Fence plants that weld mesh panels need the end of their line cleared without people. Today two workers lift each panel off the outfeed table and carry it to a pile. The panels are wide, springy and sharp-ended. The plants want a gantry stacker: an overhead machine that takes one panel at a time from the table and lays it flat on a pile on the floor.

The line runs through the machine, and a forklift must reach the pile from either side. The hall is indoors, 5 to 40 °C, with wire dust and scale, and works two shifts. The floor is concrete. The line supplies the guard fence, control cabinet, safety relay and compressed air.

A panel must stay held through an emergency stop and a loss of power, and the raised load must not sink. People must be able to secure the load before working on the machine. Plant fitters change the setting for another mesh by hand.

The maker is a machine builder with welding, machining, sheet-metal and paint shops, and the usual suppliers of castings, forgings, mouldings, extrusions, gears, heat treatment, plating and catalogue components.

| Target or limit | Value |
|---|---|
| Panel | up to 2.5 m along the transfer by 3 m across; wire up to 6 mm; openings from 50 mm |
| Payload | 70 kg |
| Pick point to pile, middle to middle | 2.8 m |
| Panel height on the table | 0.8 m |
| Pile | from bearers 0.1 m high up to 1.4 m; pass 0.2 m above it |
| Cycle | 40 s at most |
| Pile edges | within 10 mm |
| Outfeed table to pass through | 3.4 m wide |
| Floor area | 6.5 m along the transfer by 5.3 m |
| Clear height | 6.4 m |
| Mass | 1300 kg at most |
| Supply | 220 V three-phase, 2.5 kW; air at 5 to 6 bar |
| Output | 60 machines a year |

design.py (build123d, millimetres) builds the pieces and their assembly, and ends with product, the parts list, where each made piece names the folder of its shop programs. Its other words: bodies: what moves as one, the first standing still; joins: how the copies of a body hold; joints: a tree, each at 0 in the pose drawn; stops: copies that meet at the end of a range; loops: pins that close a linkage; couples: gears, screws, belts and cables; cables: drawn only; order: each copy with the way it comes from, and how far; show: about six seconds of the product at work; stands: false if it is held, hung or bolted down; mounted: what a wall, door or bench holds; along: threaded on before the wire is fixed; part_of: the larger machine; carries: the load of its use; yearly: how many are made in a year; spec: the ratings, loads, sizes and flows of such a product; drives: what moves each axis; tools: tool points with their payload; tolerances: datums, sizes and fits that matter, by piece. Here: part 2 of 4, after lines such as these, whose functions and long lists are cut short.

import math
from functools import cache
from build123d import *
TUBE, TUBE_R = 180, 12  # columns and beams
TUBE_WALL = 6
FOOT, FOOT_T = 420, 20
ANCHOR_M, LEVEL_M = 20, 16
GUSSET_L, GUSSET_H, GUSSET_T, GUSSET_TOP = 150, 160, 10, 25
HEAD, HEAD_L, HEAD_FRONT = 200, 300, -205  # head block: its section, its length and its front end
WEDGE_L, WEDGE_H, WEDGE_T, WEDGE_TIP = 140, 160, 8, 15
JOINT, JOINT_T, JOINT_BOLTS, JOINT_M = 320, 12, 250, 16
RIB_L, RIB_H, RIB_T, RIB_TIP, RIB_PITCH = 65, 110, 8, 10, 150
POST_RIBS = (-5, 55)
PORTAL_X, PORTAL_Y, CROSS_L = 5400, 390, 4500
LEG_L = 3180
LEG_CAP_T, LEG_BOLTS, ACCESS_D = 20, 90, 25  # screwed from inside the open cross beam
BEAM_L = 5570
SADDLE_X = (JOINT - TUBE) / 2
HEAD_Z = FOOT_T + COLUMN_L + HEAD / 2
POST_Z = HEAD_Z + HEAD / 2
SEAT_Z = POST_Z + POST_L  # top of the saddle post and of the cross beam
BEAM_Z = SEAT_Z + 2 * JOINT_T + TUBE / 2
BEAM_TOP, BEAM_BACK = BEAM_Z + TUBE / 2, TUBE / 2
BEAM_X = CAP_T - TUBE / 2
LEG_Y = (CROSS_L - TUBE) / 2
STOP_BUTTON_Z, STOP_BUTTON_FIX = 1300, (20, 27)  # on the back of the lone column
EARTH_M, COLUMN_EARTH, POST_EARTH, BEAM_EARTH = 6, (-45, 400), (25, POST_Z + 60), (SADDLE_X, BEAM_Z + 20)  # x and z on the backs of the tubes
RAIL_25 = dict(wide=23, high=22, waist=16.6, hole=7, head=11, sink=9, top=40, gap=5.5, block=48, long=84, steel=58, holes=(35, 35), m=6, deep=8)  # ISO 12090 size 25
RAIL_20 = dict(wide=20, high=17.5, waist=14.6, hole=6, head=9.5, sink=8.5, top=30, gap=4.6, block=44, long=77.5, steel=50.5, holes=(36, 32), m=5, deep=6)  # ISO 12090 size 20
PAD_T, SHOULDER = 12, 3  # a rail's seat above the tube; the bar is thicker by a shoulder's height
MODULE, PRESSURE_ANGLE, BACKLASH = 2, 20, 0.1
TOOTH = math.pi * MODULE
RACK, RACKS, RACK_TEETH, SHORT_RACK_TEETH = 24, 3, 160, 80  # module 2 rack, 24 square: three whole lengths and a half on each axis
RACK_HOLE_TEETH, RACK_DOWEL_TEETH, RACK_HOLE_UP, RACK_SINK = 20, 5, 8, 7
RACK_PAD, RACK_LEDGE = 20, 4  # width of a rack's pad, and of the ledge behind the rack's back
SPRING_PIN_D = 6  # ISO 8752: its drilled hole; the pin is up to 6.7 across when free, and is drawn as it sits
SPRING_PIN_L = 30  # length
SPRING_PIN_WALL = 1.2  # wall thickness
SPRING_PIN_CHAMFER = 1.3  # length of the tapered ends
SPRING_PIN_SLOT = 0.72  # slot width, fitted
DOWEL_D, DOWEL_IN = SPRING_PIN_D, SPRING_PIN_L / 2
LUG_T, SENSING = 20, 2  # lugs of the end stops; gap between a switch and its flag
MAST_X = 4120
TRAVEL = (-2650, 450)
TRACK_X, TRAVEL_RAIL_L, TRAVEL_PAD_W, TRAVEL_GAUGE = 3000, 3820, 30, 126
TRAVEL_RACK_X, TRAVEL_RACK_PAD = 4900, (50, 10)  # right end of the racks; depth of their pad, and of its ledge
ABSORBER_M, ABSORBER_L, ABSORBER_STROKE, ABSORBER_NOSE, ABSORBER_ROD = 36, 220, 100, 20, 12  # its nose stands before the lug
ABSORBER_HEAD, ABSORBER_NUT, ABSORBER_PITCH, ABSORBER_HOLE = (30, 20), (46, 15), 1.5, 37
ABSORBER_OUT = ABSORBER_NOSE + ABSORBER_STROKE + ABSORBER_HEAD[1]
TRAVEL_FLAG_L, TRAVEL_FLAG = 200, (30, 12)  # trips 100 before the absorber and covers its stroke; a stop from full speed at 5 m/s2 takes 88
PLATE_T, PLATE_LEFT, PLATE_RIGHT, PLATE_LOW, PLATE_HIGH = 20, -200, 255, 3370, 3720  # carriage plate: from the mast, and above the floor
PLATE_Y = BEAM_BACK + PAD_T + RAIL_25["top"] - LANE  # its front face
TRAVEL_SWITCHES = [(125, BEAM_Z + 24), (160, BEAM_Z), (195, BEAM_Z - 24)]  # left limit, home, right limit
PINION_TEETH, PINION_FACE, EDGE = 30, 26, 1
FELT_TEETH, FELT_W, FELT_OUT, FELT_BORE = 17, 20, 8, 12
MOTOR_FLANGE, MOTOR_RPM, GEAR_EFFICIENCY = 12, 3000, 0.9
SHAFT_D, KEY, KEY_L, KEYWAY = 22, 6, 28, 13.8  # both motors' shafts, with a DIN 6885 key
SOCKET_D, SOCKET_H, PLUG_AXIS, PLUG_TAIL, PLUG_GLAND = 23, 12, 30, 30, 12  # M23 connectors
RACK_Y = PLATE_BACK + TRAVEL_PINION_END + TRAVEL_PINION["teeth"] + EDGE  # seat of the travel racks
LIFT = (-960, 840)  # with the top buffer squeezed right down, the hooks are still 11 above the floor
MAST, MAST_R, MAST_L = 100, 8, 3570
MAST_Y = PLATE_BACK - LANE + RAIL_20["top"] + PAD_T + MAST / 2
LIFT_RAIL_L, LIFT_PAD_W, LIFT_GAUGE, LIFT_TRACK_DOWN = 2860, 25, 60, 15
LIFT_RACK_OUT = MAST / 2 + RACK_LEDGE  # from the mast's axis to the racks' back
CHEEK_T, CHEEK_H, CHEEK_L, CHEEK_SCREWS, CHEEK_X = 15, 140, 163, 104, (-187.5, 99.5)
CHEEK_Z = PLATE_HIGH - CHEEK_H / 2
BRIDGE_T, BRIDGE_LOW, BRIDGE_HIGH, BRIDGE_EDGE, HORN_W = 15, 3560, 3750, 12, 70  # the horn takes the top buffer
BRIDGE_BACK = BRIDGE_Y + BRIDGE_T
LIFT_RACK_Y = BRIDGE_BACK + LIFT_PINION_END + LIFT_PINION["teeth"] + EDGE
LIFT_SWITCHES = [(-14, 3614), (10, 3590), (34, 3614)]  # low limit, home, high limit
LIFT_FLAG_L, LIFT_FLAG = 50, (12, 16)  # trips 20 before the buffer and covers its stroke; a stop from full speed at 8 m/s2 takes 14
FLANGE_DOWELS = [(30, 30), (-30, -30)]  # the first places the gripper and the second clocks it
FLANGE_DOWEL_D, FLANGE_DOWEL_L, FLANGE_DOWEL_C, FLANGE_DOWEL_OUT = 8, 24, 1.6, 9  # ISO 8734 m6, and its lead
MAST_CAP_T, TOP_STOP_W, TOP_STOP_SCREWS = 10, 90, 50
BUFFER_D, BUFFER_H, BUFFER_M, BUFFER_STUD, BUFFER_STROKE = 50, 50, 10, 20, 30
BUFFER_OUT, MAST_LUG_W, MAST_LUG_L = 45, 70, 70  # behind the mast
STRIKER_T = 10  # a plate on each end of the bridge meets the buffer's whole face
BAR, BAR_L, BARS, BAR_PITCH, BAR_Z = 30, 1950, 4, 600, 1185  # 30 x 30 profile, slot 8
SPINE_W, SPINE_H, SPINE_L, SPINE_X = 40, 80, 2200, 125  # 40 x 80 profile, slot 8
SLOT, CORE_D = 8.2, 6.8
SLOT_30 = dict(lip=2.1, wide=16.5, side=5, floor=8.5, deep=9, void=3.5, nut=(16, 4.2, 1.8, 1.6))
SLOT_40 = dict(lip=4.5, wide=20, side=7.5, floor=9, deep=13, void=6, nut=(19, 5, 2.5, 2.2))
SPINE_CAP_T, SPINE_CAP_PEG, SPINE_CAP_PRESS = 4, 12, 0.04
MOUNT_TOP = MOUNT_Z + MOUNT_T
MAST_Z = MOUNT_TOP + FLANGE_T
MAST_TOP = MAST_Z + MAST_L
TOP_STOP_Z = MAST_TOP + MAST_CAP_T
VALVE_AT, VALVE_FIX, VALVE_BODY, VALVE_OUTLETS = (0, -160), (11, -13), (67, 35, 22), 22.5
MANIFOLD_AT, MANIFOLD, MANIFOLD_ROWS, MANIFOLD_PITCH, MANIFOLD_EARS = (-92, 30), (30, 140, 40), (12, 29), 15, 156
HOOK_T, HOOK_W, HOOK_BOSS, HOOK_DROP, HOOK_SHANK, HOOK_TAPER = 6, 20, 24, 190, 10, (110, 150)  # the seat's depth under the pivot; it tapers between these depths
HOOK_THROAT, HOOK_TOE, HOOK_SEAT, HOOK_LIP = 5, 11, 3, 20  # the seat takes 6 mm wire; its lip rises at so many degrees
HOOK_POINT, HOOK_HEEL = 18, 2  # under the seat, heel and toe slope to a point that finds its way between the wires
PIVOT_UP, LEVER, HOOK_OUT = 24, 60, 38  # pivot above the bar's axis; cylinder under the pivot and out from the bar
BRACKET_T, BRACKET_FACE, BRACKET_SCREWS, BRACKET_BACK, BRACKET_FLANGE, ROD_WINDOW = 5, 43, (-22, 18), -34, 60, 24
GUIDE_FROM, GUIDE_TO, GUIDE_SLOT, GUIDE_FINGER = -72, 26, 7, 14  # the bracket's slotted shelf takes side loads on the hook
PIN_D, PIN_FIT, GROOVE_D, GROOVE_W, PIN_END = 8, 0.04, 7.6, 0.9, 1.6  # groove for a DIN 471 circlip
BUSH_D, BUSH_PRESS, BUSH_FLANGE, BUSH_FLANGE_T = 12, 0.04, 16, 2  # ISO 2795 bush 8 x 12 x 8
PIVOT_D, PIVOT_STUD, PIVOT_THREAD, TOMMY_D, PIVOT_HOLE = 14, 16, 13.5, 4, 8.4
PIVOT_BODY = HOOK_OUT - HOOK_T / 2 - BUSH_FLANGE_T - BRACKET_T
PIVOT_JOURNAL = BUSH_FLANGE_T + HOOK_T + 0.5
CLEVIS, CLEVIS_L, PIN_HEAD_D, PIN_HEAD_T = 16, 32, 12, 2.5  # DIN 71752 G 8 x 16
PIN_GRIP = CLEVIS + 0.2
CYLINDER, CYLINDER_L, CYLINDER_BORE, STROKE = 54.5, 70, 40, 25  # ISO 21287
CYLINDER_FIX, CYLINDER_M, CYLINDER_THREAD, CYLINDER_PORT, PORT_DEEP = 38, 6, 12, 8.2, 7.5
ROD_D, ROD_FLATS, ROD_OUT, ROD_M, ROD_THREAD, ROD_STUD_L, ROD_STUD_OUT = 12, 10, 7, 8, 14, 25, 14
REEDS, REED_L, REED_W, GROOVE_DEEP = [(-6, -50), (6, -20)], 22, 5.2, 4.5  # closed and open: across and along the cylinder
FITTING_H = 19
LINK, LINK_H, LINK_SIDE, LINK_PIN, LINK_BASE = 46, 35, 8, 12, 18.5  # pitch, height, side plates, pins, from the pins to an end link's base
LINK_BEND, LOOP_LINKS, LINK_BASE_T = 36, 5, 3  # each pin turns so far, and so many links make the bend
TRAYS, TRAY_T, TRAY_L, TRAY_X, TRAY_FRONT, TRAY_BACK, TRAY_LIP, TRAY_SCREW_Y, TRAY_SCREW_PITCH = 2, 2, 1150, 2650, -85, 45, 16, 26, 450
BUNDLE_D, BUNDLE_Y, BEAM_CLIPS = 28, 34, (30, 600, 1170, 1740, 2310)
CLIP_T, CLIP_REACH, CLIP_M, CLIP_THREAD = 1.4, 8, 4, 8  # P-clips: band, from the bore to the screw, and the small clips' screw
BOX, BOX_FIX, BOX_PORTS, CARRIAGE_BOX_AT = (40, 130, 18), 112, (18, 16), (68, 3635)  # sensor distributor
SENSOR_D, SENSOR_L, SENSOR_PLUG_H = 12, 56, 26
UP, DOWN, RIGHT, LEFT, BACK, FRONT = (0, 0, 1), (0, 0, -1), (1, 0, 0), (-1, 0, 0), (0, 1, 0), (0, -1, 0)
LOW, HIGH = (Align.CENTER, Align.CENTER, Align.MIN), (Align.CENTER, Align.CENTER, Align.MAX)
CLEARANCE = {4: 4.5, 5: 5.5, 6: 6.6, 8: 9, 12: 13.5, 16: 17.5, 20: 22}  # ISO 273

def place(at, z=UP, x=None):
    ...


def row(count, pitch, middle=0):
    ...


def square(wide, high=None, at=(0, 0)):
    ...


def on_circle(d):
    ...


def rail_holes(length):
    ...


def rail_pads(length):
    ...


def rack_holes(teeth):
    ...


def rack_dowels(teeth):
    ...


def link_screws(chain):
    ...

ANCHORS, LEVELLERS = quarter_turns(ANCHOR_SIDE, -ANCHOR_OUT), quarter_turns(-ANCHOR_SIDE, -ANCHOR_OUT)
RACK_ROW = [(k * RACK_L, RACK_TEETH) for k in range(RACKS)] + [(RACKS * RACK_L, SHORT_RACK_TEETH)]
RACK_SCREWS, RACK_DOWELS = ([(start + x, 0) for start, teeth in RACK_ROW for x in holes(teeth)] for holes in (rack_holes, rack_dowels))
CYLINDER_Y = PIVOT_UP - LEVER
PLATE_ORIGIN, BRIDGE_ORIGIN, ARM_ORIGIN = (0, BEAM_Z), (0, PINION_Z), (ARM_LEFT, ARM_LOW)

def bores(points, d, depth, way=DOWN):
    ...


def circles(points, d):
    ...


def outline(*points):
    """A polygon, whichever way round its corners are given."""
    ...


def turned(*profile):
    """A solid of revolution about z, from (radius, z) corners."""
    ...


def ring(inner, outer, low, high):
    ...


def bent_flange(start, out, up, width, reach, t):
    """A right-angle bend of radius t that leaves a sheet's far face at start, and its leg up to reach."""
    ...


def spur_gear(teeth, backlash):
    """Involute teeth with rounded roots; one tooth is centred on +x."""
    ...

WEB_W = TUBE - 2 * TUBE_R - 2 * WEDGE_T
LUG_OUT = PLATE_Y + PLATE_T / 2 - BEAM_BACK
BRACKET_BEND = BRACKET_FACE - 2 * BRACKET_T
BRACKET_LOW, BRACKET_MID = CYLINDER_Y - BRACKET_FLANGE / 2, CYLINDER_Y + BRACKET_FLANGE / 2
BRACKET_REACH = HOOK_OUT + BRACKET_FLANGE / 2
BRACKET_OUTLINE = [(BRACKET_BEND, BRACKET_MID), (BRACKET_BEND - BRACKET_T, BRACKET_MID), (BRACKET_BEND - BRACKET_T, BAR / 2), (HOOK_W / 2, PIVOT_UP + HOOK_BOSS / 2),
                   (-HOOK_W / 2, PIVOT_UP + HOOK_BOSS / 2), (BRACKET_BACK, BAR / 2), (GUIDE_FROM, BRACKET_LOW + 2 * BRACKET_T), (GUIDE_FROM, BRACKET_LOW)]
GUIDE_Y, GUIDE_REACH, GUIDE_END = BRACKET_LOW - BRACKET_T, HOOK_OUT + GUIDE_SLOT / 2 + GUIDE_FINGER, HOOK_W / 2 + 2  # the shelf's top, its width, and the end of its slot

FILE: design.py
@cache
def make_hook_bracket():
    """Lies on the bar's side at z = 0, with the bar's axis along x and the cylinder outboard at +x."""
    with BuildPart() as bracket:
        with BuildSketch():
            outline(*BRACKET_OUTLINE, (BRACKET_BEND, BRACKET_LOW))
            circles([(x, 0) for x in BRACKET_SCREWS], CLEARANCE[6])
            circles([(0, PIVOT_UP)], PIVOT_HOLE)
        extrude(amount=BRACKET_T)
        add(bent_flange((BRACKET_BEND, CYLINDER_Y, 0), RIGHT, UP, BRACKET_FLANGE, BRACKET_REACH, BRACKET_T))
        add(bent_flange(((GUIDE_FROM + GUIDE_TO) / 2, BRACKET_LOW, 0), FRONT, UP, GUIDE_TO - GUIDE_FROM, GUIDE_REACH, BRACKET_T))
        with Locations((GUIDE_END, GUIDE_Y, HOOK_OUT)):
            Box(GUIDE_END - GUIDE_FROM, BRACKET_T, GUIDE_SLOT, align=(Align.MAX, Align.MAX, Align.CENTER), mode=Mode.SUBTRACT)
        bores([(BRACKET_FACE, CYLINDER_Y, HOOK_OUT)], ROD_WINDOW, BRACKET_T, LEFT)
        bores([(BRACKET_FACE, y, z) for y, z in square(CYLINDER_FIX, at=(CYLINDER_Y, HOOK_OUT))], CLEARANCE[CYLINDER_M], BRACKET_T, LEFT)
    return bracket.part


@cache
def make_hook():
    """Hangs from its pivot at the origin; the wire's seat is straight under it."""
    inner, outer, seat = -HOOK_THROAT, -HOOK_THROAT - HOOK_SHANK, -HOOK_DROP
    wide, narrow = (-depth for depth in HOOK_TAPER)
    lip = (HOOK_TOE - HOOK_SEAT) * math.tan(math.radians(HOOK_LIP))
    with BuildPart() as hook:
        with BuildSketch() as flat:
            outline((-HOOK_W / 2, 0), (-HOOK_W / 2, wide), (outer, narrow), (outer, seat - HOOK_HEEL), ((outer + HOOK_TOE) / 2, seat - HOOK_POINT), (HOOK_TOE, seat - lip), (HOOK_TOE, seat + lip),
                    (HOOK_SEAT, seat), (inner, seat), (inner, narrow), (HOOK_W / 2, wide), (HOOK_W / 2, 0))
            fillet([v for v in flat.vertices() if seat - HOOK_POINT < v.Y < 0 and v.X < HOOK_TOE], HOOK_SEAT)
            fillet(flat.vertices().group_by(Axis.X)[-1] + flat.vertices().group_by(Axis.Y)[0], 1.5)
            Circle(HOOK_BOSS / 2)
            circles([(0, 0)], BUSH_D)
            with Locations((0, -LEVER - 3)):
                SlotCenterToCenter(8, PIN_D + 0.3, rotation=90, mode=Mode.SUBTRACT)
        extrude(amount=HOOK_T)
    return hook.part


def grooved_end(shoulder, grip):
    """The half outline of a journal with its circlip groove and lead-in."""
    r, groove, end = (PIN_D - PIN_FIT) / 2, shoulder + grip, shoulder + grip + GROOVE_W + PIN_END
    return [(r, shoulder), (r, groove), (GROOVE_D / 2, groove), (GROOVE_D / 2, groove + GROOVE_W), (r, groove + GROOVE_W), (r, end - 0.5), (r - 0.5, end), (0, end)]


@cache
def make_pivot_pin():
    with BuildPart() as pin:
        add(turned((0, -PIVOT_STUD), (PIN_D / 2 - 1, -PIVOT_STUD), (PIN_D / 2, 1 - PIVOT_STUD), (PIN_D / 2, 0), (PIVOT_D / 2, 0), (PIVOT_D / 2, PIVOT_BODY), *grooved_end(PIVOT_BODY, PIVOT_JOURNAL)))
        bores([(PIVOT_D / 2, 0, PIVOT_BODY / 2)], TOMMY_D, PIVOT_D, LEFT)  # for a tommy bar while the nut is tightened
    return pin.part


@cache
def make_clevis_pin():
    return turned((0, -PIN_HEAD_T), (PIN_HEAD_D / 2, -PIN_HEAD_T), (PIN_HEAD_D / 2, 0), *grooved_end(0, PIN_GRIP))


# ================================================================ bought: fasteners
CAP_HEADS = {4: (7, 3), 5: (8.5, 4), 6: (10, 5), 8: (13, 6), 12: (18, 10), 16: (24, 14)}  # ISO 4762: head, key
NUTS = {6: (10, 5.2), 8: (13, 6.8), 12: (18, 10.8), 16: (24, 14.8), 20: (30, 18)}  # ISO 4032: across flats, height
HEXAGON_HEADS = {16: 10}  # ISO 4017
LOCK_NUTS = {6: 7, 8: 9.2}  # ISO 7040: height with the insert
BUTTON_HEADS = {4: (7.6, 2.2, 2.5), 5: (9.5, 2.75, 3)}  # ISO 7380: head, height, key
LARGE_WASHER = (8.4, 24, 2)  # ISO 7093
WASHERS = {6: (6.4, 12, 1.6), 8: (8.4, 16, 1.6), 16: (17, 30, 3), 20: (21, 37, 3)}  # ISO 7089


def shank(m, length):
    return [(0, -length), (m / 2 - 0.6, -length), (m / 2, 0.6 - length), (m / 2, 0)]


def hexagon(flats, low, high):
    corner, edge = flats / 2 / math.cos(math.radians(30)), flats / 16
    with BuildPart() as part:
        with BuildSketch(Plane.XY.offset(low)):
            RegularPolygon(flats / 2, 6, major_radius=False)
        extrude(amount=high - low)
        add(turned((0, low), (flats / 2 - 0.1, low), (corner + 0.1, low + edge), (corner + 0.1, high - edge), (flats / 2 - 0.1, high), (0, high)), mode=Mode.INTERSECT)
    return part.part


@cache
def make_cap_screw(m, length):
    head, key = CAP_HEADS[m]
    with BuildPart() as screw:
        add(turned(*shank(m, length), (head / 2, 0), (head / 2, 0.9 * m), (head / 2 - m / 12, m), (0, m)))
        with BuildSketch(Plane.XY.offset(m)):
            RegularPolygon(key / 2, 6, major_radius=False)
        extrude(amount=-0.55 * m, mode=Mode.SUBTRACT)
    return screw.part


@cache
def make_button_screw(m, length):
    head, high, key = BUTTON_HEADS[m]
    with BuildPart() as screw:
        add(turned(*shank(m, length), (head / 2, 0), (head / 2, 0.15 * high), (0.4 * head, 0.6 * high), (0.4 * m, high), (0, high)))
        with BuildSketch(Plane.XY.offset(high)):
            RegularPolygon(key / 2, 6, major_radius=False)
        extrude(amount=-0.6 * high, mode=Mode.SUBTRACT)
    return screw.part


@cache
def make_hexagon_bolt(m, length):
    with BuildPart() as bolt:
        add(hexagon(NUTS[m][0], 0, HEXAGON_HEADS[m]))
        add(turned(*shank(m, length), (0, 0)))
    return bolt.part


@cache
def make_nut(m, thin=False):
    with BuildPart() as nut:
        add(hexagon(NUTS[m][0], 0, m / 2 if thin else NUTS[m][1]))
        bores([(0, 0, 0)], m, m, UP)
    return nut.part


@cache
def make_lock_nut(m):
    flats, high = NUTS[m]
    with BuildPart() as nut:
        add(make_nut(m))
        add(turned((m / 2, high), (0.47 * flats, high), (0.4 * flats, LOCK_NUTS[m]), (m / 2, LOCK_NUTS[m])))
    return nut.part


@cache
def make_large_washer():
    return ring(*LARGE_WASHER[:2], 0, LARGE_WASHER[2])


@cache
def make_washer(m):
    return ring(*WASHERS[m][:2], 0, WASHERS[m][2])


ANCHOR_L, LEVEL_L, JOINT_BOLT_L = 55, 50, 45  # each anchor goes on 125 into the concrete, where it isn't drawn


@cache
def make_anchor():
    """The part of the stud that stands above the concrete."""
    return turned((0, 0), (ANCHOR_M / 2, 0), (ANCHOR_M / 2, ANCHOR_L - 1.5), (ANCHOR_M / 2 - 1.5, ANCHOR_L), (0, ANCHOR_L))


@cache
def make_spring_pin_pin():
    with BuildPart() as pin:
        with Locations((0, 0, -SPRING_PIN_L / 2)):
            Cylinder(SPRING_PIN_D / 2, SPRING_PIN_L)
            chamfer(pin.edges().filter_by(GeomType.CIRCLE), SPRING_PIN_CHAMFER, 0.5 * SPRING_PIN_WALL)
            Cylinder(SPRING_PIN_D / 2 - SPRING_PIN_WALL, SPRING_PIN_L, mode=Mode.SUBTRACT)
        with Locations((0, -SPRING_PIN_D / 2, -SPRING_PIN_L / 2)):
            Box(SPRING_PIN_SLOT, SPRING_PIN_D, SPRING_PIN_L, mode=Mode.SUBTRACT)
    return pin.part


@cache
def make_flange_dowel_pin():
    with BuildPart() as pin:
        with Locations((0, 0, FLANGE_DOWEL_C)):
            Cylinder(FLANGE_DOWEL_D / 2, FLANGE_DOWEL_L - FLANGE_DOWEL_C, align=LOW)
        fillet(pin.edges().sort_by(Axis.Z)[-1], 0.08 * FLANGE_DOWEL_D)  # the end that is struck
        Cone(FLANGE_DOWEL_D / 2 - FLANGE_DOWEL_C * math.tan(math.radians(15)), FLANGE_DOWEL_D / 2, FLANGE_DOWEL_C, align=LOW)  # the lead
    return pin.part


@cache
def make_rod_stud():
    with BuildPart() as stud:
        add(turned(*shank(ROD_M, ROD_STUD_L), (0, 0)))
        with BuildSketch():
            RegularPolygon(ROD_M / 4, 6, major_radius=False)
        extrude(amount=-5, mode=Mode.SUBTRACT)
    return stud.part


def make_key(reducer):
    wide, high, long = reducer["key"]
    with BuildPart() as key:
        with BuildSketch():
            SlotOverall(long, wide)
        extrude(amount=high)
    return key.part


@cache
def make_circlip():
    inner, lug, band, gap, ear, hole = GROOVE_D / 2, 3.2, 1.5, 1.8, 2.4, 1.2  # DIN 471 8 x 0.8
    with BuildPart() as clip:
        with BuildSketch() as flat:
            with Locations((0, 0.2 * band)):
                Circle(inner + 0.8 * band)
            with Locations(*[(x, -0.6 * inner) for x in row(2, gap + ear)]):
                Rectangle(ear, inner + lug, align=(Align.CENTER, Align.MAX))
            Circle(inner + lug, mode=Mode.INTERSECT)
            Circle(inner, mode=Mode.SUBTRACT)
            Rectangle(gap, inner + 2 * lug, align=(Align.CENTER, Align.MAX), mode=Mode.SUBTRACT)
            fillet(flat.vertices(), 0.15 * band)
            circles([(x, -5.4) for x in row(2, gap + ear)], hole)
        extrude(amount=0.8)
    return clip.part


@cache
def make_hammer_nut(profile):
    long, thick, bevel, neck = {BAR: SLOT_30, SPINE_W: SLOT_40}[profile]["nut"]
    with BuildPart() as nut:
        with BuildSketch(Plane.YZ):
            outline((-long / 2, 0), (-long / 2, bevel - thick), (bevel - long / 2, -thick), (long / 2 - bevel, -thick), (long / 2, bevel - thick), (long / 2, 0))
        extrude(amount=3.9, both=True)
        Box(7.8, 7.8, neck, align=LOW)
        bores([(0, 0, neck)], 6, neck + thick)
    return nut.part


@cache
def make_bush():
    r = (BUSH_D + BUSH_PRESS) / 2
    return turned((PIN_D / 2, -BUSH_FLANGE_T), (BUSH_FLANGE / 2, -BUSH_FLANGE_T), (BUSH_FLANGE / 2, 0), (r, 0), (r, HOOK_T - 0.4), (r - 0.4, HOOK_T), (PIN_D / 2, HOOK_T))


@cache
def make_spine_cap():
    with BuildPart() as cap:
        with BuildSketch():
            RectangleRounded(SPINE_W, SPINE_H, 2)
        extrude(amount=SPINE_CAP_T)
        chamfer(cap.edges().group_by(Axis.Z)[-1], 1)
        with Locations(*[(0, y) for y in row(2, SPINE_W)]):
            Cylinder((CORE_D + SPINE_CAP_PRESS) / 2, SPINE_CAP_PEG, align=HIGH)
        chamfer(cap.edges().group_by(Axis.Z)[0], 0.8)
    return cap.part


@cache
def make_buffer():
    return turned(*shank(BUFFER_M, BUFFER_STUD), (BUFFER_D / 2, 0), (BUFFER_D / 2, BUFFER_H - 4), (BUFFER_D / 2 - 2, BUFFER_H), (0, BUFFER_H))


ABSORBER_GUIDE = 40  # so much of the rod stays in the body; its piston and oil ways are left out


@cache
def make_absorber_body():
    """Threaded all along; the lug's face lies at z = 0 and the plunger points to +z."""
    r, rear = ABSORBER_M / 2, ABSORBER_NOSE - ABSORBER_L
    with BuildPart() as body:
        add(turned((0, rear), (r - EDGE, rear), (r, rear + EDGE), (r, ABSORBER_NOSE - EDGE), (r - EDGE, ABSORBER_NOSE), (0, ABSORBER_NOSE)))
        bores([(0, 0, ABSORBER_NOSE)], ABSORBER_ROD + 0.1, ABSORBER_GUIDE + ABSORBER_STROKE)
    return body.part


@cache
def make_absorber_plunger():
    (d, long), r, rear = ABSORBER_HEAD, ABSORBER_ROD / 2, ABSORBER_NOSE - ABSORBER_GUIDE
    return turned((0, rear), (r, rear), (r, ABSORBER_OUT - long), (d / 2, ABSORBER_OUT - long), (d / 2, ABSORBER_OUT - EDGE), (d / 2 - EDGE, ABSORBER_OUT), (0, ABSORBER_OUT))


@cache
def make_absorber_nut():
    flats, high = ABSORBER_NUT
    with BuildPart() as nut:
        add(hexagon(flats, 0, high))
        bores([(0, 0, 0)], ABSORBER_M, high, UP)
    return nut.part


# ================================================================ bought: guides, racks and drives
def rail_section(size, length, play=0):
    wide, waist, high = size["wide"] / 2 + play, size["waist"] / 2 + play, size["high"]
    half = [(wide, -play), (wide, high * 0.45), (waist, high * 0.58), (waist, high * 0.68), (wide, high * 0.8), (wide, high * 0.95 + play), (wide - high * 0.05, high + play)]
    with BuildPart() as bar:
        with BuildSketch(Plane.YZ):
            outline(*half, *[(-y, z) for y, z in half[::-1]])
        extrude(amount=length / 2, both=True)
    return bar.part


def profile_rail(size, length):
    with BuildPart() as rail:
        add(rail_section(size, length))
        with Locations(*[(x, 0, size["high"]) for x in rail_holes(length)]):
            CounterBoreHole(size["hole"] / 2, size["head"] / 2, size["sink"], size["high"])
    return rail.part


def guide_block(size):
    high = size["top"] - size["gap"]
    with BuildPart() as block:
        with Locations((0, 0, size["gap"])):
            Box(size["steel"], size["block"], high, align=LOW)
            chamfer(block.edges().filter_by(Axis.X).group_by(Axis.Z)[-1], 0.8)
            Box(size["long"], size["block"] - 1.5, high - 2, align=LOW)  # end caps with wipers
        with Locations(place((size["long"] / 2, 0, size["top"] - 7), RIGHT)):
            Cylinder(3, 8, align=LOW)  # grease nipple
        add(rail_section(size, size["long"], 0.05), mode=Mode.SUBTRACT)
        bores([(x, y, size["top"]) for x, y in square(*size["holes"])], size["m"], size["deep"])
    return block.part


@cache
def make_travel_rail():
    return profile_rail(RAIL_25, TRAVEL_RAIL_L)


@cache
def make_travel_block():
    return guide_block(RAIL_25)


@cache
def make_lift_rail():
    return profile_rail(RAIL_20, LIFT_RAIL_L)


@cache
def make_lift_block():
    return guide_block(RAIL_20)


@cache
def make_rack(teeth=RACK_TEETH):
    """Seats on z = 0 with its screws on the x axis and its teeth toward +y; it ends in the middle of a gap."""
    back, tip, slope = -RACK_HOLE_UP, RACK - RACK_HOLE_UP, math.tan(math.radians(PRESSURE_ANGLE))
    root, foot, crest = tip - 2.25 * MODULE, TOOTH / 4 + 1.25 * MODULE * slope, TOOTH / 4 - MODULE * slope
    flanks = [((k + 0.5) * TOOTH + x, y) for k in range(teeth) for x, y in ((-foot, root), (-crest, tip), (crest, tip), (foot, root))]
    with BuildPart() as rack:
        with BuildSketch():
            outline((0, back), (0, root), *flanks, (teeth * TOOTH, root), (teeth * TOOTH, back))
        extrude(amount=RACK)
        with Locations(*[(x, 0, RACK) for x in rack_holes(teeth)]):
            CounterBoreHole(3.5, 5.5, RACK_SINK, RACK)
        bores([(x, 0, RACK) for x in rack_dowels(teeth)], DOWEL_D, RACK)
    return rack.part


@cache
def make_felt_gear():
    with BuildPart() as gear:
        add(spur_gear(FELT_TEETH, 3 * BACKLASH))
        extrude(amount=FELT_W)
        bores([(0, 0, FELT_W)], FELT_BORE + 0.1, FELT_W)
    return gear.part


@cache
def make_felt_axle():
    end = FELT_OUT + FELT_W + 0.2
    with BuildPart() as axle:
        add(turned(*shank(8, 12), (FELT_BORE / 2, 0), (FELT_BORE / 2, end), (9, end), (9, end + 2), (0, end + 2)))
        add(hexagon(17, 0, FELT_OUT - 0.2))
        bores([(0, 0, end + 2)], 3, end)  # oil way
    return axle.part


HUB_D = 44  # the input hub; the planets' teeth are left out


def make_reducer_housing(drive):
    """Its face lies on z = 0, the output points to -z and the motor sits on the adapter at +z."""
    size, top = drive["reducer"], drive["gears"] + drive["adapter"]
    spigot, nose, (room_d, room_z) = size["spigot"] / 2, -size["spigot_l"], size["room"]
    with BuildPart() as housing:
        add(turned((0, nose + 0.5), (spigot - 1, nose + 0.5), (spigot - 0.02, nose + 1.5), (spigot - 0.02, 0), (size["size"] / 2, 0), (size["size"] / 2, drive["gears"]), (0, drive["gears"])))
        with BuildSketch(Plane.XY.offset(drive["gears"])):
            RectangleRounded(drive["frame"], drive["frame"], 8)
        extrude(amount=drive["adapter"])
        bores([(0, 0, nose)], size["journal"] + 0.1, room_z - nose, UP)  # the shaft seal's lip
        bores([(0, 0, size["bearings"][0])], size["bearing"][0], room_z - size["bearings"][0], UP)
        bores([(0, 0, room_z)], room_d, drive["gears"] - room_z - 4, UP)
        bores([(0, 0, top)], HUB_D + 0.1, drive["adapter"])
        bores([(0, 0, top)], HUB_D / 2, top - room_z)  # passes the sun shaft
        bores([(0, 0, top)], drive["spigot"], 6)
        bores([(x, y, 0) for x, y in on_circle(size["pcd"])], size["m"], size["thread"], UP)
        bores([(x, y, top) for x, y in on_circle(drive["pcd"])], 8, 16)
    return housing.part


def make_reducer_bearing(size):
    return ring(size["journal"] + 0.04, size["bearing"][0], 0, size["bearing"][1])


def make_reducer_output(drive):
    size, top = drive["reducer"], drive["gears"] - 4.2
    shoulder, r, journal, (room_d, room_z), (wide, high, long) = -size["shoulder"], size["shaft"] / 2 - 0.01, size["journal"] / 2, size["room"], size["key"]
    end = shoulder - size["shaft_l"]
    with BuildPart() as output:
        add(turned((0, end), (r - EDGE, end), (r, end + EDGE), (r, shoulder), (journal, shoulder), (journal, room_z + 0.2),
                   (room_d / 2 - 1, room_z + 0.2), (room_d / 2 - 1, top), (0, top)))  # shaft and planet carrier
        with BuildSketch(Plane((size["shaft"] / 2 - size["key_seat"], 0, end + size["shaft_l"] / 2), UP, RIGHT)):
            SlotOverall(long, wide)
        extrude(amount=high, mode=Mode.SUBTRACT)
        bores([(0, 0, end)], size["end_m"], size["end_thread"], UP)
        bores([(0, 0, top)], 13, 25)
    return output.part


def make_reducer_input(drive):
    """The sun shaft, with the keyed hub that takes the motor's shaft."""
    low, top, deep = drive["gears"] + 0.2, drive["gears"] + drive["adapter"] - 7, drive["shaft"] - 7
    with BuildPart() as hub:
        add(turned((0, low - 28), (6, low - 28), (6, low), (HUB_D / 2, low), (HUB_D / 2, top), (SHAFT_D / 2 + EDGE, top), (SHAFT_D / 2, top - EDGE), (SHAFT_D / 2, top - deep), (0, top - deep)))
        with Locations((0, 0, top)):
            Box(KEYWAY, KEY, deep, align=(Align.MIN, Align.CENTER, Align.MAX), mode=Mode.SUBTRACT)
    return hub.part


MOTOR_BEARING, MOTOR_JOURNAL, MOTOR_BEARING_W = 52, 25, 15  # 6205


def motor_sockets(drive):
    """Heights of the power socket and of the encoder socket."""
    return drive["stack"] - 25, drive["stack"] + drive["brake"] + drive["cap"] / 2


def motor_socket(drive, z):
    with Locations(place((0, drive["frame"] / 2 - 12, z), BACK)):
        Cylinder(SOCKET_D / 2, SOCKET_H + 12, align=LOW)


def make_motor_case(drive):
    """Its flange lies on z = 0 and its shaft points to -z."""
    frame, long = drive["frame"], drive["stack"] + drive["brake"]
    with BuildPart() as case:
        with BuildSketch():
            RectangleRounded(frame, frame, 8)
            circles(on_circle(drive["pcd"]), CLEARANCE[8])
        extrude(amount=MOTOR_FLANGE)
        with BuildSketch(Plane.XY.offset(MOTOR_FLANGE)):
            Rectangle(frame, frame)
            with Locations(*square(drive["pcd"] / math.sqrt(2) + 22)):
                RectangleRounded(40, 40, 9, mode=Mode.SUBTRACT)  # room for the flange's screws
        extrude(amount=long - MOTOR_FLANGE)
        Cylinder(drive["spigot"] / 2 - 0.02, 5, align=HIGH)
        motor_socket(drive, motor_sockets(drive)[0])
        bores([(0, 0, long)], MOTOR_JOURNAL + 0.1, long + 5)
        bores([(0, 0, 0)], MOTOR_BEARING, drive["stack"] - 4, UP)
        bores([(0, 0, MOTOR_BEARING_W)], frame - 16, drive["stack"] - 2 * MOTOR_BEARING_W - 4, UP)
        if drive["brake"]:
            bores([(0, 0, drive["stack"])], frame - 30, drive["brake"] - 5, UP)
    return case.part


def make_motor_stator(drive):
    return ring(drive["frame"] / 2 + 5, drive["frame"] - 16, MOTOR_BEARING_W + 4, drive["stack"] - MOTOR_BEARING_W - 8)


@cache
def make_motor_bearing():
    return ring(MOTOR_JOURNAL + 0.04, MOTOR_BEARING, 0, MOTOR_BEARING_W)


def make_motor_rotor(drive):
    r, tip, journal, magnets = SHAFT_D / 2 - 0.01, -drive["shaft"], MOTOR_JOURNAL / 2, drive["frame"] / 4 + 2
    low, high, end = MOTOR_BEARING_W + 0.1, drive["stack"] - MOTOR_BEARING_W - 4.1, drive["stack"] + drive["brake"] + 6
    with BuildPart() as rotor:
        add(turned((0, tip), (r - EDGE, tip), (r, tip + EDGE), (r, -6), (journal, -6), (journal, low), (16, low), (16, low + 10), (magnets, low + 10),
                   (magnets, high - 10), (16, high - 10), (16, high), (journal, high), (journal, end), (0, end)))
        with Locations((0, 0, tip + 3)):
            Box(KEYWAY - 0.3, KEY - 0.02, KEY_L, align=(Align.MIN, Align.CENTER, Align.MIN))  # its key
    return rotor.part


def make_motor_brake(drive):
    return ring(MOTOR_JOURNAL + 0.4, drive["frame"] - 30, drive["stack"], drive["stack"] + drive["brake"] - 8)


def make_encoder(drive):
    low = drive["stack"] + drive["brake"]
    return turned((MOTOR_JOURNAL / 2 + 0.5, low), (24, low), (24, low + 16), (0, low + 16), (0, low + 7), (MOTOR_JOURNAL / 2 + 0.5, low + 7))


def make_encoder_cover(drive):
    low, r = drive["stack"] + drive["brake"], drive["frame"] / 2 - 8
    with BuildPart() as cover:
        with Locations((0, 0, low)):
            Cylinder(r, drive["cap"], align=LOW)
        fillet(cover.edges().sort_by(Axis.Z)[-1], 4)
        motor_socket(drive, motor_sockets(drive)[1])
        bores([(0, 0, low)], 2 * r - 6, drive["cap"] - 3, UP)
    return cover.part


@cache
def make_motor_plug():
    """A keyed right-angle plug; its coupling nut starts at z = 2 and its cable leaves along +x."""
    with BuildPart() as plug:
        add(turned((SOCKET_D / 2, 2), (14, 2), (14, 16), (12, 17), (12, PLUG_AXIS + 7), (8, PLUG_AXIS + 11), (0, PLUG_AXIS + 11), (0, SOCKET_H), (SOCKET_D / 2, SOCKET_H)))
        with Locations(place((0, 0, PLUG_AXIS), RIGHT)):
            Cylinder(9, PLUG_TAIL, align=LOW)
        bores([(PLUG_TAIL, 0, PLUG_AXIS)], 10.2, PLUG_GLAND, LEFT)
    return plug.part


# ================================================================ bought: air
G_QUARTER, G_EIGHTH = 13.157, 9.728
PORT_ZS = (-CYLINDER_PORT, CYLINDER_PORT - CYLINDER_L)  # closing and opening


@cache
def make_cylinder_body():
    """Its front face lies on z = 0, the rod comes out at +z and the ports face +y."""
    cap, half = 2 * CYLINDER_PORT, CYLINDER / 2
    with BuildPart() as body:
        for z, side, long in ((0, CYLINDER, cap), (cap, CYLINDER - 0.6, CYLINDER_L - 2 * cap), (CYLINDER_L - cap, CYLINDER, cap)):
            with BuildSketch(Plane.XY.offset(-z)):
                RectangleRounded(side, side, 5)
            extrude(amount=-long)
        with Locations(*[(x, y, 0) for x in (-half, half) for y, _ in REEDS]):
            Box(2 * GROOVE_DEEP, REED_W, CYLINDER_L, align=HIGH, mode=Mode.SUBTRACT)  # sensor grooves
        bores([(x, y, 0) for x, y in square(CYLINDER_FIX)], 5.1, CYLINDER_L)
        bores([(x, y, 0) for x, y in square(CYLINDER_FIX)], CYLINDER_M, CYLINDER_THREAD)
        bores([(0, half, z) for z in PORT_ZS], G_EIGHTH, PORT_DEEP, FRONT)
        bores([(0, 0, 0)], ROD_D + 0.1, cap)
        bores([(0, 0, -cap)], CYLINDER_BORE, CYLINDER_L - 2 * cap)
    return body.part


@cache
def make_cylinder_rod():
    rear, front, piston = 2 * CYLINDER_PORT - CYLINDER_L, -2 * CYLINDER_PORT - STROKE, CYLINDER_BORE / 2 - 0.05
    with BuildPart() as rod:
        add(turned((0, rear), (piston, rear), (piston, front), (ROD_D / 2, front), (ROD_D / 2, ROD_OUT), (0, ROD_OUT)))
        with Locations(*[(x, 0, ROD_OUT) for x in row(2, ROD_FLATS + ROD_D)]):
            Box(ROD_D, ROD_D, ROD_OUT - 1, align=HIGH, mode=Mode.SUBTRACT)  # flats for a spanner
        bores([(0, 0, ROD_OUT)], ROD_M, ROD_THREAD)
    return rod.part


@cache
def make_reed_switch():
    with BuildPart() as switch:
        Box(REED_L, REED_W, 10, align=LOW)
        chamfer(switch.edges().group_by(Axis.Z)[-1], 0.8)
    return switch.part


@cache
def make_clevis():
    """Its threaded end lies on z = 0; the pin runs along x."""
    with BuildPart() as clevis:
        Cylinder(7, 12, align=LOW)
        with Locations((0, 0, 12)):
            Box(CLEVIS, CLEVIS, CLEVIS_L - 2, align=LOW)
        chamfer(clevis.edges().filter_by(Axis.X).group_by(Axis.Z)[-1], 3)
        with Locations((0, 0, CLEVIS_L - CLEVIS)):
            Box(CLEVIS / 2, CLEVIS, CLEVIS_L, align=LOW, mode=Mode.SUBTRACT)
        bores([(0, 0, 0)], 8, CLEVIS, UP)
        bores([(CLEVIS / 2, 0, CLEVIS_L)], PIN_D, CLEVIS, LEFT)
    return clevis.part


@cache
def make_fitting(thread, long, tube, flats):
    with BuildPart() as fitting:
        add(turned(*shank(thread, long), (flats / 2 - 0.3, 0), (flats / 2 - 0.3, FITTING_H - 2.5), (tube / 2 + 1, FITTING_H - 2.5), (tube / 2 + 1, FITTING_H - 1.4), (tube / 2 + 2, FITTING_H - 1.4), (tube / 2 + 2, FITTING_H), (0, FITTING_H)))
        add(hexagon(flats, 0, 5))
        bores([(0, 0, FITTING_H)], tube + 0.2, 15)
        bores([(0, 0, FITTING_H)], thread / 2, FITTING_H + long)
    return fitting.part


@cache
def make_silencer():
    with BuildPart() as silencer:
        add(turned(*shank(G_EIGHTH, 6), (5, 0), (5, 14), (2, 14), (2, 22), (0, 22)))
        add(hexagon(12, 0, 5))
    return silencer.part


VALVE_EXHAUSTS = 39

def make_valve_body():
    long, tall, thick = VALVE_BODY
    with BuildPart() as body:
        Box(long, tall, thick, align=LOW)
        fillet(body.edges().filter_by(Axis.X), 1)
        bores([(s * VALVE_FIX[0], VALVE_FIX[1], thick) for s in (-1, 1)], 4.3, thick)
        bores([(x, tall / 2, thick / 2) for x in row(2, VALVE_OUTLETS)], G_QUARTER, 10, FRONT)
        bores([(0, -tall / 2, thick / 2)], G_QUARTER, 10, BACK)
        bores([(x, -tall / 2, thick / 2) for x in row(2, VALVE_EXHAUSTS)], G_EIGHTH, 10, BACK)
    return body.part


COIL_GLAND = (51, 31)


@cache
def make_valve_coil():
    """Pilot block, coil and plug, from the valve's end face at x = 0; the spool's axis is x."""
    with BuildPart() as coil:
        Box(14, 34, 21.4, align=(Align.MIN, Align.CENTER, Align.CENTER))
        with Locations((28.5, 2, 0)):
            Box(29, 29, 21.6)
        with Locations((29, 29.5, 0)):
            Box(28, 26, 20)
        with Locations(place((COIL_GLAND[0], COIL_GLAND[1], 0), LEFT), place((47, 2, 0), LEFT)):
            Cylinder(7.5, 10, align=LOW)
        bores([(COIL_GLAND[0], COIL_GLAND[1], 0)], 5, 10, LEFT)
    return coil.part


MANIFOLD_OUTLETS = row(2 * BARS, MANIFOLD_PITCH)


def make_manifold():
    """Two galleries, one to close the hooks and one to open them: an 8 mm inlet at -y and eight 6 mm outlets at -x each."""
    wide, long, high = MANIFOLD
    with BuildPart() as manifold:
        Box(wide, long, high, align=LOW)
        with BuildSketch():
            SlotCenterToCenter(MANIFOLD_EARS, 14, rotation=90)
            circles([(0, y) for y in row(2, MANIFOLD_EARS)], CLEARANCE[4])
        extrude(amount=3)
        with Locations(*[place((-wide / 2, y, z), LEFT) for y in MANIFOLD_OUTLETS for z in MANIFOLD_ROWS]):
            Cylinder(5.5, 5, align=LOW)
        bores([(0, -long / 2, z) for z in MANIFOLD_ROWS], 8.2, long - 8, BACK)
        bores([(-wide / 2 - 5, y, z) for y in MANIFOLD_OUTLETS for z in MANIFOLD_ROWS], 6.2, wide / 2 + 5, RIGHT)
    return manifold.part


# ================================================================ bought: chains and electrics
def chain_link(chain, outside, end):
    """Its pins lie at x = 0 and x = LINK; +y is the inside of the bend. An end link has a base instead of crossbars."""
    inner, leaf, web = chain["inner"], LINK_SIDE / 2 - 0.1, LINK - LINK_H - 1
    with BuildPart() as link:
        for side in (1, -1):
            with BuildSketch(Plane.XY.offset(side * (inner / 2 + (LINK_SIDE - leaf if outside else 0)))):
                with Locations((LINK / 2, 0)):
                    SlotCenterToCenter(LINK, LINK_H)
                if outside:
                    circles([(0, 0), (LINK, 0)], LINK_PIN)
            extrude(amount=side * leaf)
            with BuildSketch(Plane.XY.offset(side * inner / 2)):
                with Locations((LINK / 2, 0)):
                    Rectangle(web, LINK_H)
                if not outside:
                    with Locations((0, 0), (LINK, 0)):
                        Circle(LINK_PIN / 2)
            extrude(amount=side * (LINK_SIDE - 0.8))
        if end:
            with Locations((LINK / 2, LINK_BASE_T / 2 - LINK_BASE, 0)):
                Box(web, LINK_BASE_T, max(inner + 2, chain["screws"] + 12))
                Box(22, LINK_BASE_T, inner - 1)
            bores([(LINK / 2, -LINK_BASE, z) for z in link_screws(chain)], CLEARANCE[chain["m"]], LINK_BASE_T, BACK)
        else:
            with Locations(*[(LINK / 2, y, 0) for y in row(2, LINK_H - 4)]):
                Box(web, 4, inner)
                Box(18, 4, inner - 1)
    return link.part


def lay_chain(chain):
    """Each link's place: out along x, round the bend toward +y and back."""
    bend = [LINK_BEND * (k + 0.5) for k in range(LOOP_LINKS)]
    links, pin = [], Pos(0, 0)
    for heading in [0] * chain["before"] + bend + [180] * (chain["links"] - chain["before"] - LOOP_LINKS):
        links.append(pin * Rot(0, 0, heading))
        pin = pin * Pos(LINK * math.cos(math.radians(heading)), LINK * math.sin(math.radians(heading)))
    return links


def make_chain_part(chain, moving):
    kinds = {kind: chain_link(chain, *kind) for kind in ((False, False), (True, False), (True, True))}
    links = [at * kinds[k % 2 == 0, k in (0, chain["links"] - 1)] for k, at in enumerate(lay_chain(chain))]
    with BuildPart() as part:
        add(links[chain["fixed"]:] if moving else links[:chain["fixed"]])
    return part.part


@cache
def make_cable_clip(d):
    """The cable runs along y above the origin; the screw is at +x."""
    with BuildPart() as clip:
        with BuildSketch(Plane.XZ):
            with Locations((0, d / 2 + CLIP_T)):
                Circle(d / 2 + CLIP_T)
            with Locations((1, 0)):
                Rectangle(d / 2 + CLIP_REACH + 5, 2 * CLIP_T, align=(Align.MIN, Align.MIN))
            circles([(0, d / 2 + CLIP_T)], d)
        extrude(amount=6, both=True)
        bores([(d / 2 + CLIP_REACH, 0, 0)], 5.3, 2 * CLIP_T, UP)
    return clip.part


@cache
def make_sensor():
    """Its face lies on z = 0 and its lead leaves along +z."""
    r = SENSOR_D / 2
    return turned((0, 0), (r - 0.6, 0), (r, 0.6), (r, SENSOR_L - 8), (r - 1, SENSOR_L - 8), (r - 1, SENSOR_L - 2), (3, SENSOR_L), (0, SENSOR_L))


PORTS = [(x, y) for x in row(2, BOX_PORTS[0]) for y in row(6, BOX_PORTS[1])]
BOX_GLAND = 12


@cache
def make_distributor():
    wide, long, high = BOX
    with BuildPart() as box:
        with BuildSketch():
            RectangleRounded(wide, long, 6)
            circles([(0, y) for y in row(2, BOX_FIX)], CLEARANCE[4])
        extrude(amount=high)
        with Locations(place((0, long / 2, high / 2), BACK)):
            Cylinder(7, BOX_GLAND, align=LOW)
        bores([(0, long / 2 + BOX_GLAND, high / 2)], 8.4, BOX_GLAND, FRONT)
        bores([(x, y, high) for x, y in PORTS], 8, 8)
    return box.part


@cache
def make_sensor_plug():
    return turned(*shank(8, 7), (5, 0), (5, 8), (4.5, 8), (4.5, SENSOR_PLUG_H - 8), (3, SENSOR_PLUG_H), (0, SENSOR_PLUG_H))


STOP_BOX, STOP_BASE_H, STOP_BOX_H, STOP_WALL, STOP_GLAND = 68, 27, 53, 2.5, 22


def make_stop_button_base():
    with BuildPart() as base:
        with BuildSketch():
            RectangleRounded(STOP_BOX, STOP_BOX, 5)
        extrude(amount=STOP_BASE_H)
        offset(amount=-STOP_WALL, openings=base.faces().sort_by(Axis.Z)[-1])
        with Locations(place((0, -STOP_BOX / 2, STOP_BASE_H / 2), FRONT)):
            Cylinder(10, STOP_GLAND, align=LOW)  # its cable gland
        bores([(0, -STOP_BOX / 2 - STOP_GLAND, STOP_BASE_H / 2)], 7.4, STOP_GLAND + STOP_WALL, BACK)
        bores([(x, y, 0) for x, y in square(2 * STOP_BUTTON_FIX[0], 2 * STOP_BUTTON_FIX[1])], CLEARANCE[4], STOP_WALL, UP)
    return base.part


def make_stop_button_lid():
    with BuildPart() as lid:
        with BuildSketch(Plane.XY.offset(STOP_BASE_H)):
            RectangleRounded(STOP_BOX, STOP_BOX, 5)
        extrude(amount=STOP_BOX_H - STOP_BASE_H)
        offset(amount=-STOP_WALL, openings=lid.faces().sort_by(Axis.Z)[0])
        bores([(0, 0, STOP_BOX_H)], 22, STOP_WALL)
    return lid.part


def make_stop_button_head():
    """The mushroom on its collar, with the contact blocks under the lid."""
    z = STOP_BOX_H
    return turned((0, 10), (15, 10), (15, z - STOP_WALL), (11, z - STOP_WALL), (11, z), (15, z), (15, z + 11), (9, z + 11), (9, z + 20), (20, z + 20), (20, z + 30), (16, z + 36), (8, z + 39), (0, z + 39))


EARTH_D, LUG_PALM, LUG_BARREL = 5, (10, 1.7), (5.5, 10, 18)  # 6 mm2 wire and its M6 ring terminal: width and thickness; diameter, start and end


@cache
def make_earth_lug():
    """Its palm lies on z = 0 and its wire leaves along +x."""
    (wide, thick), (d, start, end) = LUG_PALM, LUG_BARREL
    with BuildPart() as terminal:
        Cylinder(wide / 2, thick, align=LOW)
        Box(start + 1, d - 1, thick, align=(Align.MIN, Align.CENTER, Align.MIN))
        with Locations(place((start, 0, d / 2 + 0.1), RIGHT)):
            Cylinder(d / 2, end - start, align=LOW)
        bores([(0, 0, thick)], WASHERS[EARTH_M][0], thick)
    return terminal.part


HOOD, HOOD_GLAND, HOOD_SIDE, HOOD_STOP_Z, HOOD_EARTH_Z = (120, 76, 44), 30, -40, 32, 12  # two small glands beside the bundle's


def make_base_plug():
    """The modular plug that goes into the cabinet; it lies on z = 0 and its gland points to +y."""
    long, deep, thick = HOOD
    with BuildPart() as plug:
        Box(long, deep, thick, align=LOW)
        fillet(plug.edges().filter_by(Axis.Y), 6)
        with Locations(place((0, deep / 2, thick / 2), BACK)):
            Cylinder(21, HOOD_GLAND, align=LOW)
        with Locations(*[place((HOOD_SIDE, deep / 2, z), BACK) for z in (HOOD_STOP_Z, HOOD_EARTH_Z)]):
            Cylinder(9, HOOD_GLAND, align=LOW)
        bores([(0, deep / 2 + HOOD_GLAND, thick / 2)], BUNDLE_D + 1, HOOD_GLAND, FRONT)
        bores([(HOOD_SIDE, deep / 2 + HOOD_GLAND, HOOD_STOP_Z)], 7.4, HOOD_GLAND, FRONT)
        bores([(HOOD_SIDE, deep / 2 + HOOD_GLAND, HOOD_EARTH_Z)], EARTH_D + 0.4, HOOD_GLAND, FRONT)
        with Locations((0, -deep / 2, thick / 2)):
            Box(long - 12, 30, thick - 10, mode=Mode.SUBTRACT)
    return plug.part


# ================================================================ where each copy stands
SIDES = (-1, 1)


def upright(at, out, t, up=UP):
    """A flat piece with its x along out and its y along up, centred on its thickness."""
    return place(at, Vector(out).cross(Vector(up)), out) * Pos(0, 0, -t / 2)


def on(frames, points, z=0, way=UP, x=None):
    return [frame * place((px, py, z), way, x) for frame in frames for px, py in points]


def along(xs):
    return [(x, 0) for x in xs]


ORIGIN = [(0, 0)]
PLACES = {}

# ---------------------------------------------------------------- frame
FEET = [Pos(0, 0), Pos(PORTAL_X, PORTAL_Y - LEG_Y), Pos(PORTAL_X, PORTAL_Y + LEG_Y) * Rot(0, 0, 180)]
LEG_TOP = FOOT_T + LEG_L
CORNER = (TUBE / 2 - TUBE_R) * math.sqrt(2) + TUBE_R
SEATS = [Pos(x, 0, SEAT_Z) for x in (SADDLE_X, PORTAL_X)]
SLOPE = Vector(WEDGE_L - WEDGE_TIP, 0, WEDGE_H - WEDGE_TIP)
PLACES.update({
    "Foot plate": FEET,
    "Lone column": on(FEET[:1], ORIGIN, FOOT_T),
    "Portal leg": on(FEET[1:], ORIGIN, FOOT_T),
    "Gusset": [foot * Rot(0, 0, turn) * upright((CORNER, 0, FOOT_T), RIGHT, GUSSET_T) for foot in FEET for turn in range(45, 360, 90)]
    + [foot * upright((0, TUBE / 2, LEG_TOP), BACK, GUSSET_T, DOWN) for foot in FEET[1:]],
    "Anchor": on(FEET, ANCHORS),
    "Anchor washer": on(FEET, ANCHORS, FOOT_T),
    "Anchor nut": on(FEET, ANCHORS, FOOT_T + WASHERS[ANCHOR_M][2]),
    "Levelling screw": on(FEET, LEVELLERS, LEVEL_L),
    "Levelling nut": on(FEET, LEVELLERS, FOOT_T),
    "Head block": [place((0, HEAD_FRONT, HEAD_Z), BACK, RIGHT)],
    "Head cap": [place((0, HEAD_FRONT, HEAD_Z), FRONT, RIGHT), place((0, HEAD_FRONT + HEAD_L, HEAD_Z), BACK, LEFT)],
    "Saddle post": [Pos(0, 0, POST_Z)],
    "Saddle wedge": [upright((TUBE / 2, y, SEAT_Z), RIGHT, WEDGE_T, DOWN) for y in row(2, WEB_W + WEDGE_T)],
    "Saddle web": [place((TUBE / 2 + (WEDGE_L + WEDGE_TIP) / 2, 0, SEAT_Z - (WEDGE_H + WEDGE_TIP) / 2), SLOPE.cross(Vector(BACK)), SLOPE)],
    "Joint plate": SEATS + on(SEATS, ORIGIN, JOINT_T),
    "Rib": [upright((x, s * TUBE / 2, SEAT_Z), (0, s, 0), RIB_T, DOWN) for s in SIDES for x in POST_RIBS]
    + [seat * upright((x, s * TUBE / 2, 2 * JOINT_T), (0, s, 0), RIB_T) for s in SIDES for seat in SEATS for x in row(2, RIB_PITCH)],
    "Joint bolt": on(SEATS, square(JOINT_BOLTS), 2 * JOINT_T),
    "Joint washer": on(SEATS, square(JOINT_BOLTS), -WASHERS[JOINT_M][2]),
    "Joint nut": on(SEATS, square(JOINT_BOLTS), -WASHERS[JOINT_M][2] - NUTS[JOINT_M][1]),
    "Leg cap": on(FEET[1:], ORIGIN, LEG_TOP),
    "Leg screw": on(FEET[1:], square(LEG_BOLTS), LEG_TOP + LEG_CAP_T + TUBE_WALL),
    "Cross beam": [place((PORTAL_X, PORTAL_Y - CROSS_L / 2, SEAT_Z - TUBE / 2), BACK, LEFT)],
    "Main beam": [place((BEAM_X, 0, BEAM_Z), RIGHT, BACK)],
    "Beam cap": [place((BEAM_X, 0, BEAM_Z), LEFT, FRONT), place((BEAM_X + BEAM_L, 0, BEAM_Z), RIGHT, BACK)],
    "Chain tray": [Pos(TRAY_X + k * TRAY_L, 0, BEAM_TOP) for k in range(TRAYS)],
})

# ---------------------------------------------------------------- rails, racks and stops
TRAVEL_TRACKS = [place((TRACK_X, BEAM_BACK, z), BACK, RIGHT) for z in row(2, TRAVEL_GAUGE, BEAM_Z)]
LIFT_TRACKS = [place((x, MAST_Y - MAST / 2, MAST_TOP - LIFT_TRACK_DOWN - LIFT_RAIL_L / 2), FRONT, way) for x, way in zip(row(2, LIFT_GAUGE, MAST_X), (DOWN, UP))]
TRAVEL_RACK = place((TRAVEL_RACK_X, RACK_Y, BEAM_TOP + RACK_LEDGE + RACK_HOLE_UP), BACK, LEFT)
LIFT_RACK = place((MAST_X - LIFT_RACK_OUT - RACK_HOLE_UP, LIFT_RACK_Y, MAST_TOP - LIFT_TRACK_DOWN), BACK, DOWN)
RACK_SEATS = [TRAVEL_RACK, LIFT_RACK]
WHOLE_RACKS, SHORT_RACK = (along(start for start, _ in racks) for racks in (RACK_ROW[:-1], RACK_ROW[-1:]))
LUG_FACES = [(MAST_X + TRAVEL[0] + PLATE_LEFT - ABSORBER_OUT, RIGHT), (MAST_X + TRAVEL[1] + PLATE_RIGHT + ABSORBER_OUT, LEFT)]
LUGS = [place((x, BEAM_BACK, BEAM_Z), way, BACK) for x, way in LUG_FACES]
ABSORBERS = on(LUGS, [(LUG_OUT, 0)])
MAST_LUG = place((MAST_X, MAST_Y + MAST / 2, BRIDGE_LOW - STRIKER_T - LIFT[1] - BUFFER_H), UP, BACK)
MAST_AXIS = Pos(MAST_X, MAST_Y)


def flag_middles(stops, long, overrun):
    """The axis's positions at which the middles of its three flags face their switches."""
    return stops[0] + long / 2 - overrun, 0, stops[1] - long / 2 + overrun


PLACES.update({
    "Travel rail pad": on(TRAVEL_TRACKS[:1], along(rail_pads(TRAVEL_RAIL_L))),
    "Master rail pad": on(TRAVEL_TRACKS[1:], along(rail_pads(TRAVEL_RAIL_L))),
    "Travel rail": on(TRAVEL_TRACKS, ORIGIN, PAD_T),
    "Travel rail screw": on(TRAVEL_TRACKS, along(rail_holes(TRAVEL_RAIL_L)), PAD_T + RAIL_25["high"] - RAIL_25["sink"]),
    "Travel rack pad": on([TRAVEL_RACK], WHOLE_RACKS),
    "Short travel rack pad": on([TRAVEL_RACK], SHORT_RACK),
    "Stop lug": on(LUGS, ORIGIN, -LUG_T),
    "Absorber body": ABSORBERS,
    "Absorber plunger": ABSORBERS,
    "Absorber nut": on(ABSORBERS, ORIGIN, 0, UP, BACK) + on(ABSORBERS, ORIGIN, -LUG_T, DOWN, BACK),
    "Travel flag": [place((MAST_X + x + at, BEAM_BACK, z), BACK, RIGHT) for (x, z), at in zip(TRAVEL_SWITCHES, flag_middles(TRAVEL, TRAVEL_FLAG_L, ABSORBER_STROKE))],
    "Mast": on([MAST_AXIS], ORIGIN, MAST_Z),
    "Tool flange": on([MAST_AXIS], ORIGIN, MOUNT_TOP),
    "Flange dowel": on([MAST_AXIS], FLANGE_DOWELS, MOUNT_TOP - FLANGE_DOWEL_OUT),
    "Mast cap": on([MAST_AXIS], ORIGIN, MAST_TOP),
    "Top stop": on([MAST_AXIS], ORIGIN, TOP_STOP_Z),
    "Top stop screw": on([MAST_AXIS], square(TOP_STOP_SCREWS), TOP_STOP_Z + LUG_T),
    "Mast lug": on([MAST_LUG], ORIGIN, -LUG_T),
    "Lift rail pad": on(LIFT_TRACKS, along(rail_pads(LIFT_RAIL_L))),
    "Lift rail": on(LIFT_TRACKS, ORIGIN, PAD_T),
    "Lift rail screw": on(LIFT_TRACKS, along(rail_holes(LIFT_RAIL_L)), PAD_T + RAIL_20["high"] - RAIL_20["sink"]),
    "Lift rack pad": on([LIFT_RACK], WHOLE_RACKS),
    "Short lift rack pad": on([LIFT_RACK], SHORT_RACK),
    "Lift flag": [place((MAST_X + x, MAST_Y + MAST / 2, z - at), BACK, UP) for (x, z), at in zip(LIFT_SWITCHES, flag_middles(LIFT, LIFT_FLAG_L, BUFFER_STROKE))],
    "Rack": on(RACK_SEATS, WHOLE_RACKS),
    "Short rack": on(RACK_SEATS, SHORT_RACK),
    "Travel rack screw": on([TRAVEL_RACK], RACK_SCREWS, RACK - RACK_SINK),
    "Lift rack screw": on([LIFT_RACK], RACK_SCREWS, RACK - RACK_SINK),
    "Travel rack dowel": on([TRAVEL_RACK], RACK_DOWELS, DOWEL_IN, UP, BACK),
    "Lift rack dowel": on([LIFT_RACK], RACK_DOWELS, DOWEL_IN, UP, BACK),
    "Buffer": on([MAST_LUG], [(BUFFER_OUT, 0)]) + on([MAST_AXIS], [(0, MAST / 2 + BUFFER_OUT)], TOP_STOP_Z, DOWN),
})


# ---------------------------------------------------------------- carriage
def across(points, y, way, x=RIGHT):
    """Places on the carriage, from points that are given from the mast's axis and above the floor."""
    return [place((MAST_X + px, y, pz), way, x) for px, pz in points]


TRAVEL_SENSORS = across(TRAVEL_SWITCHES, BEAM_BACK + TRAVEL_FLAG[0] + SENSING, BACK)
LIFT_SENSORS = across(LIFT_SWITCHES, MAST_Y + MAST / 2 + LIFT_FLAG[1] + SENSING, BACK)
CARRIAGE_BOX = across([CARRIAGE_BOX_AT], BRIDGE_BACK, BACK, LEFT)
CHAIN_BRACKET = across([ARM_ORIGIN], PLATE_Y, FRONT)
CHAIN_GUIDE = across([(CHEEK_X[1] - CHEEK_T / 2, CHEEK_Z)], MAST_Y, LEFT, UP)
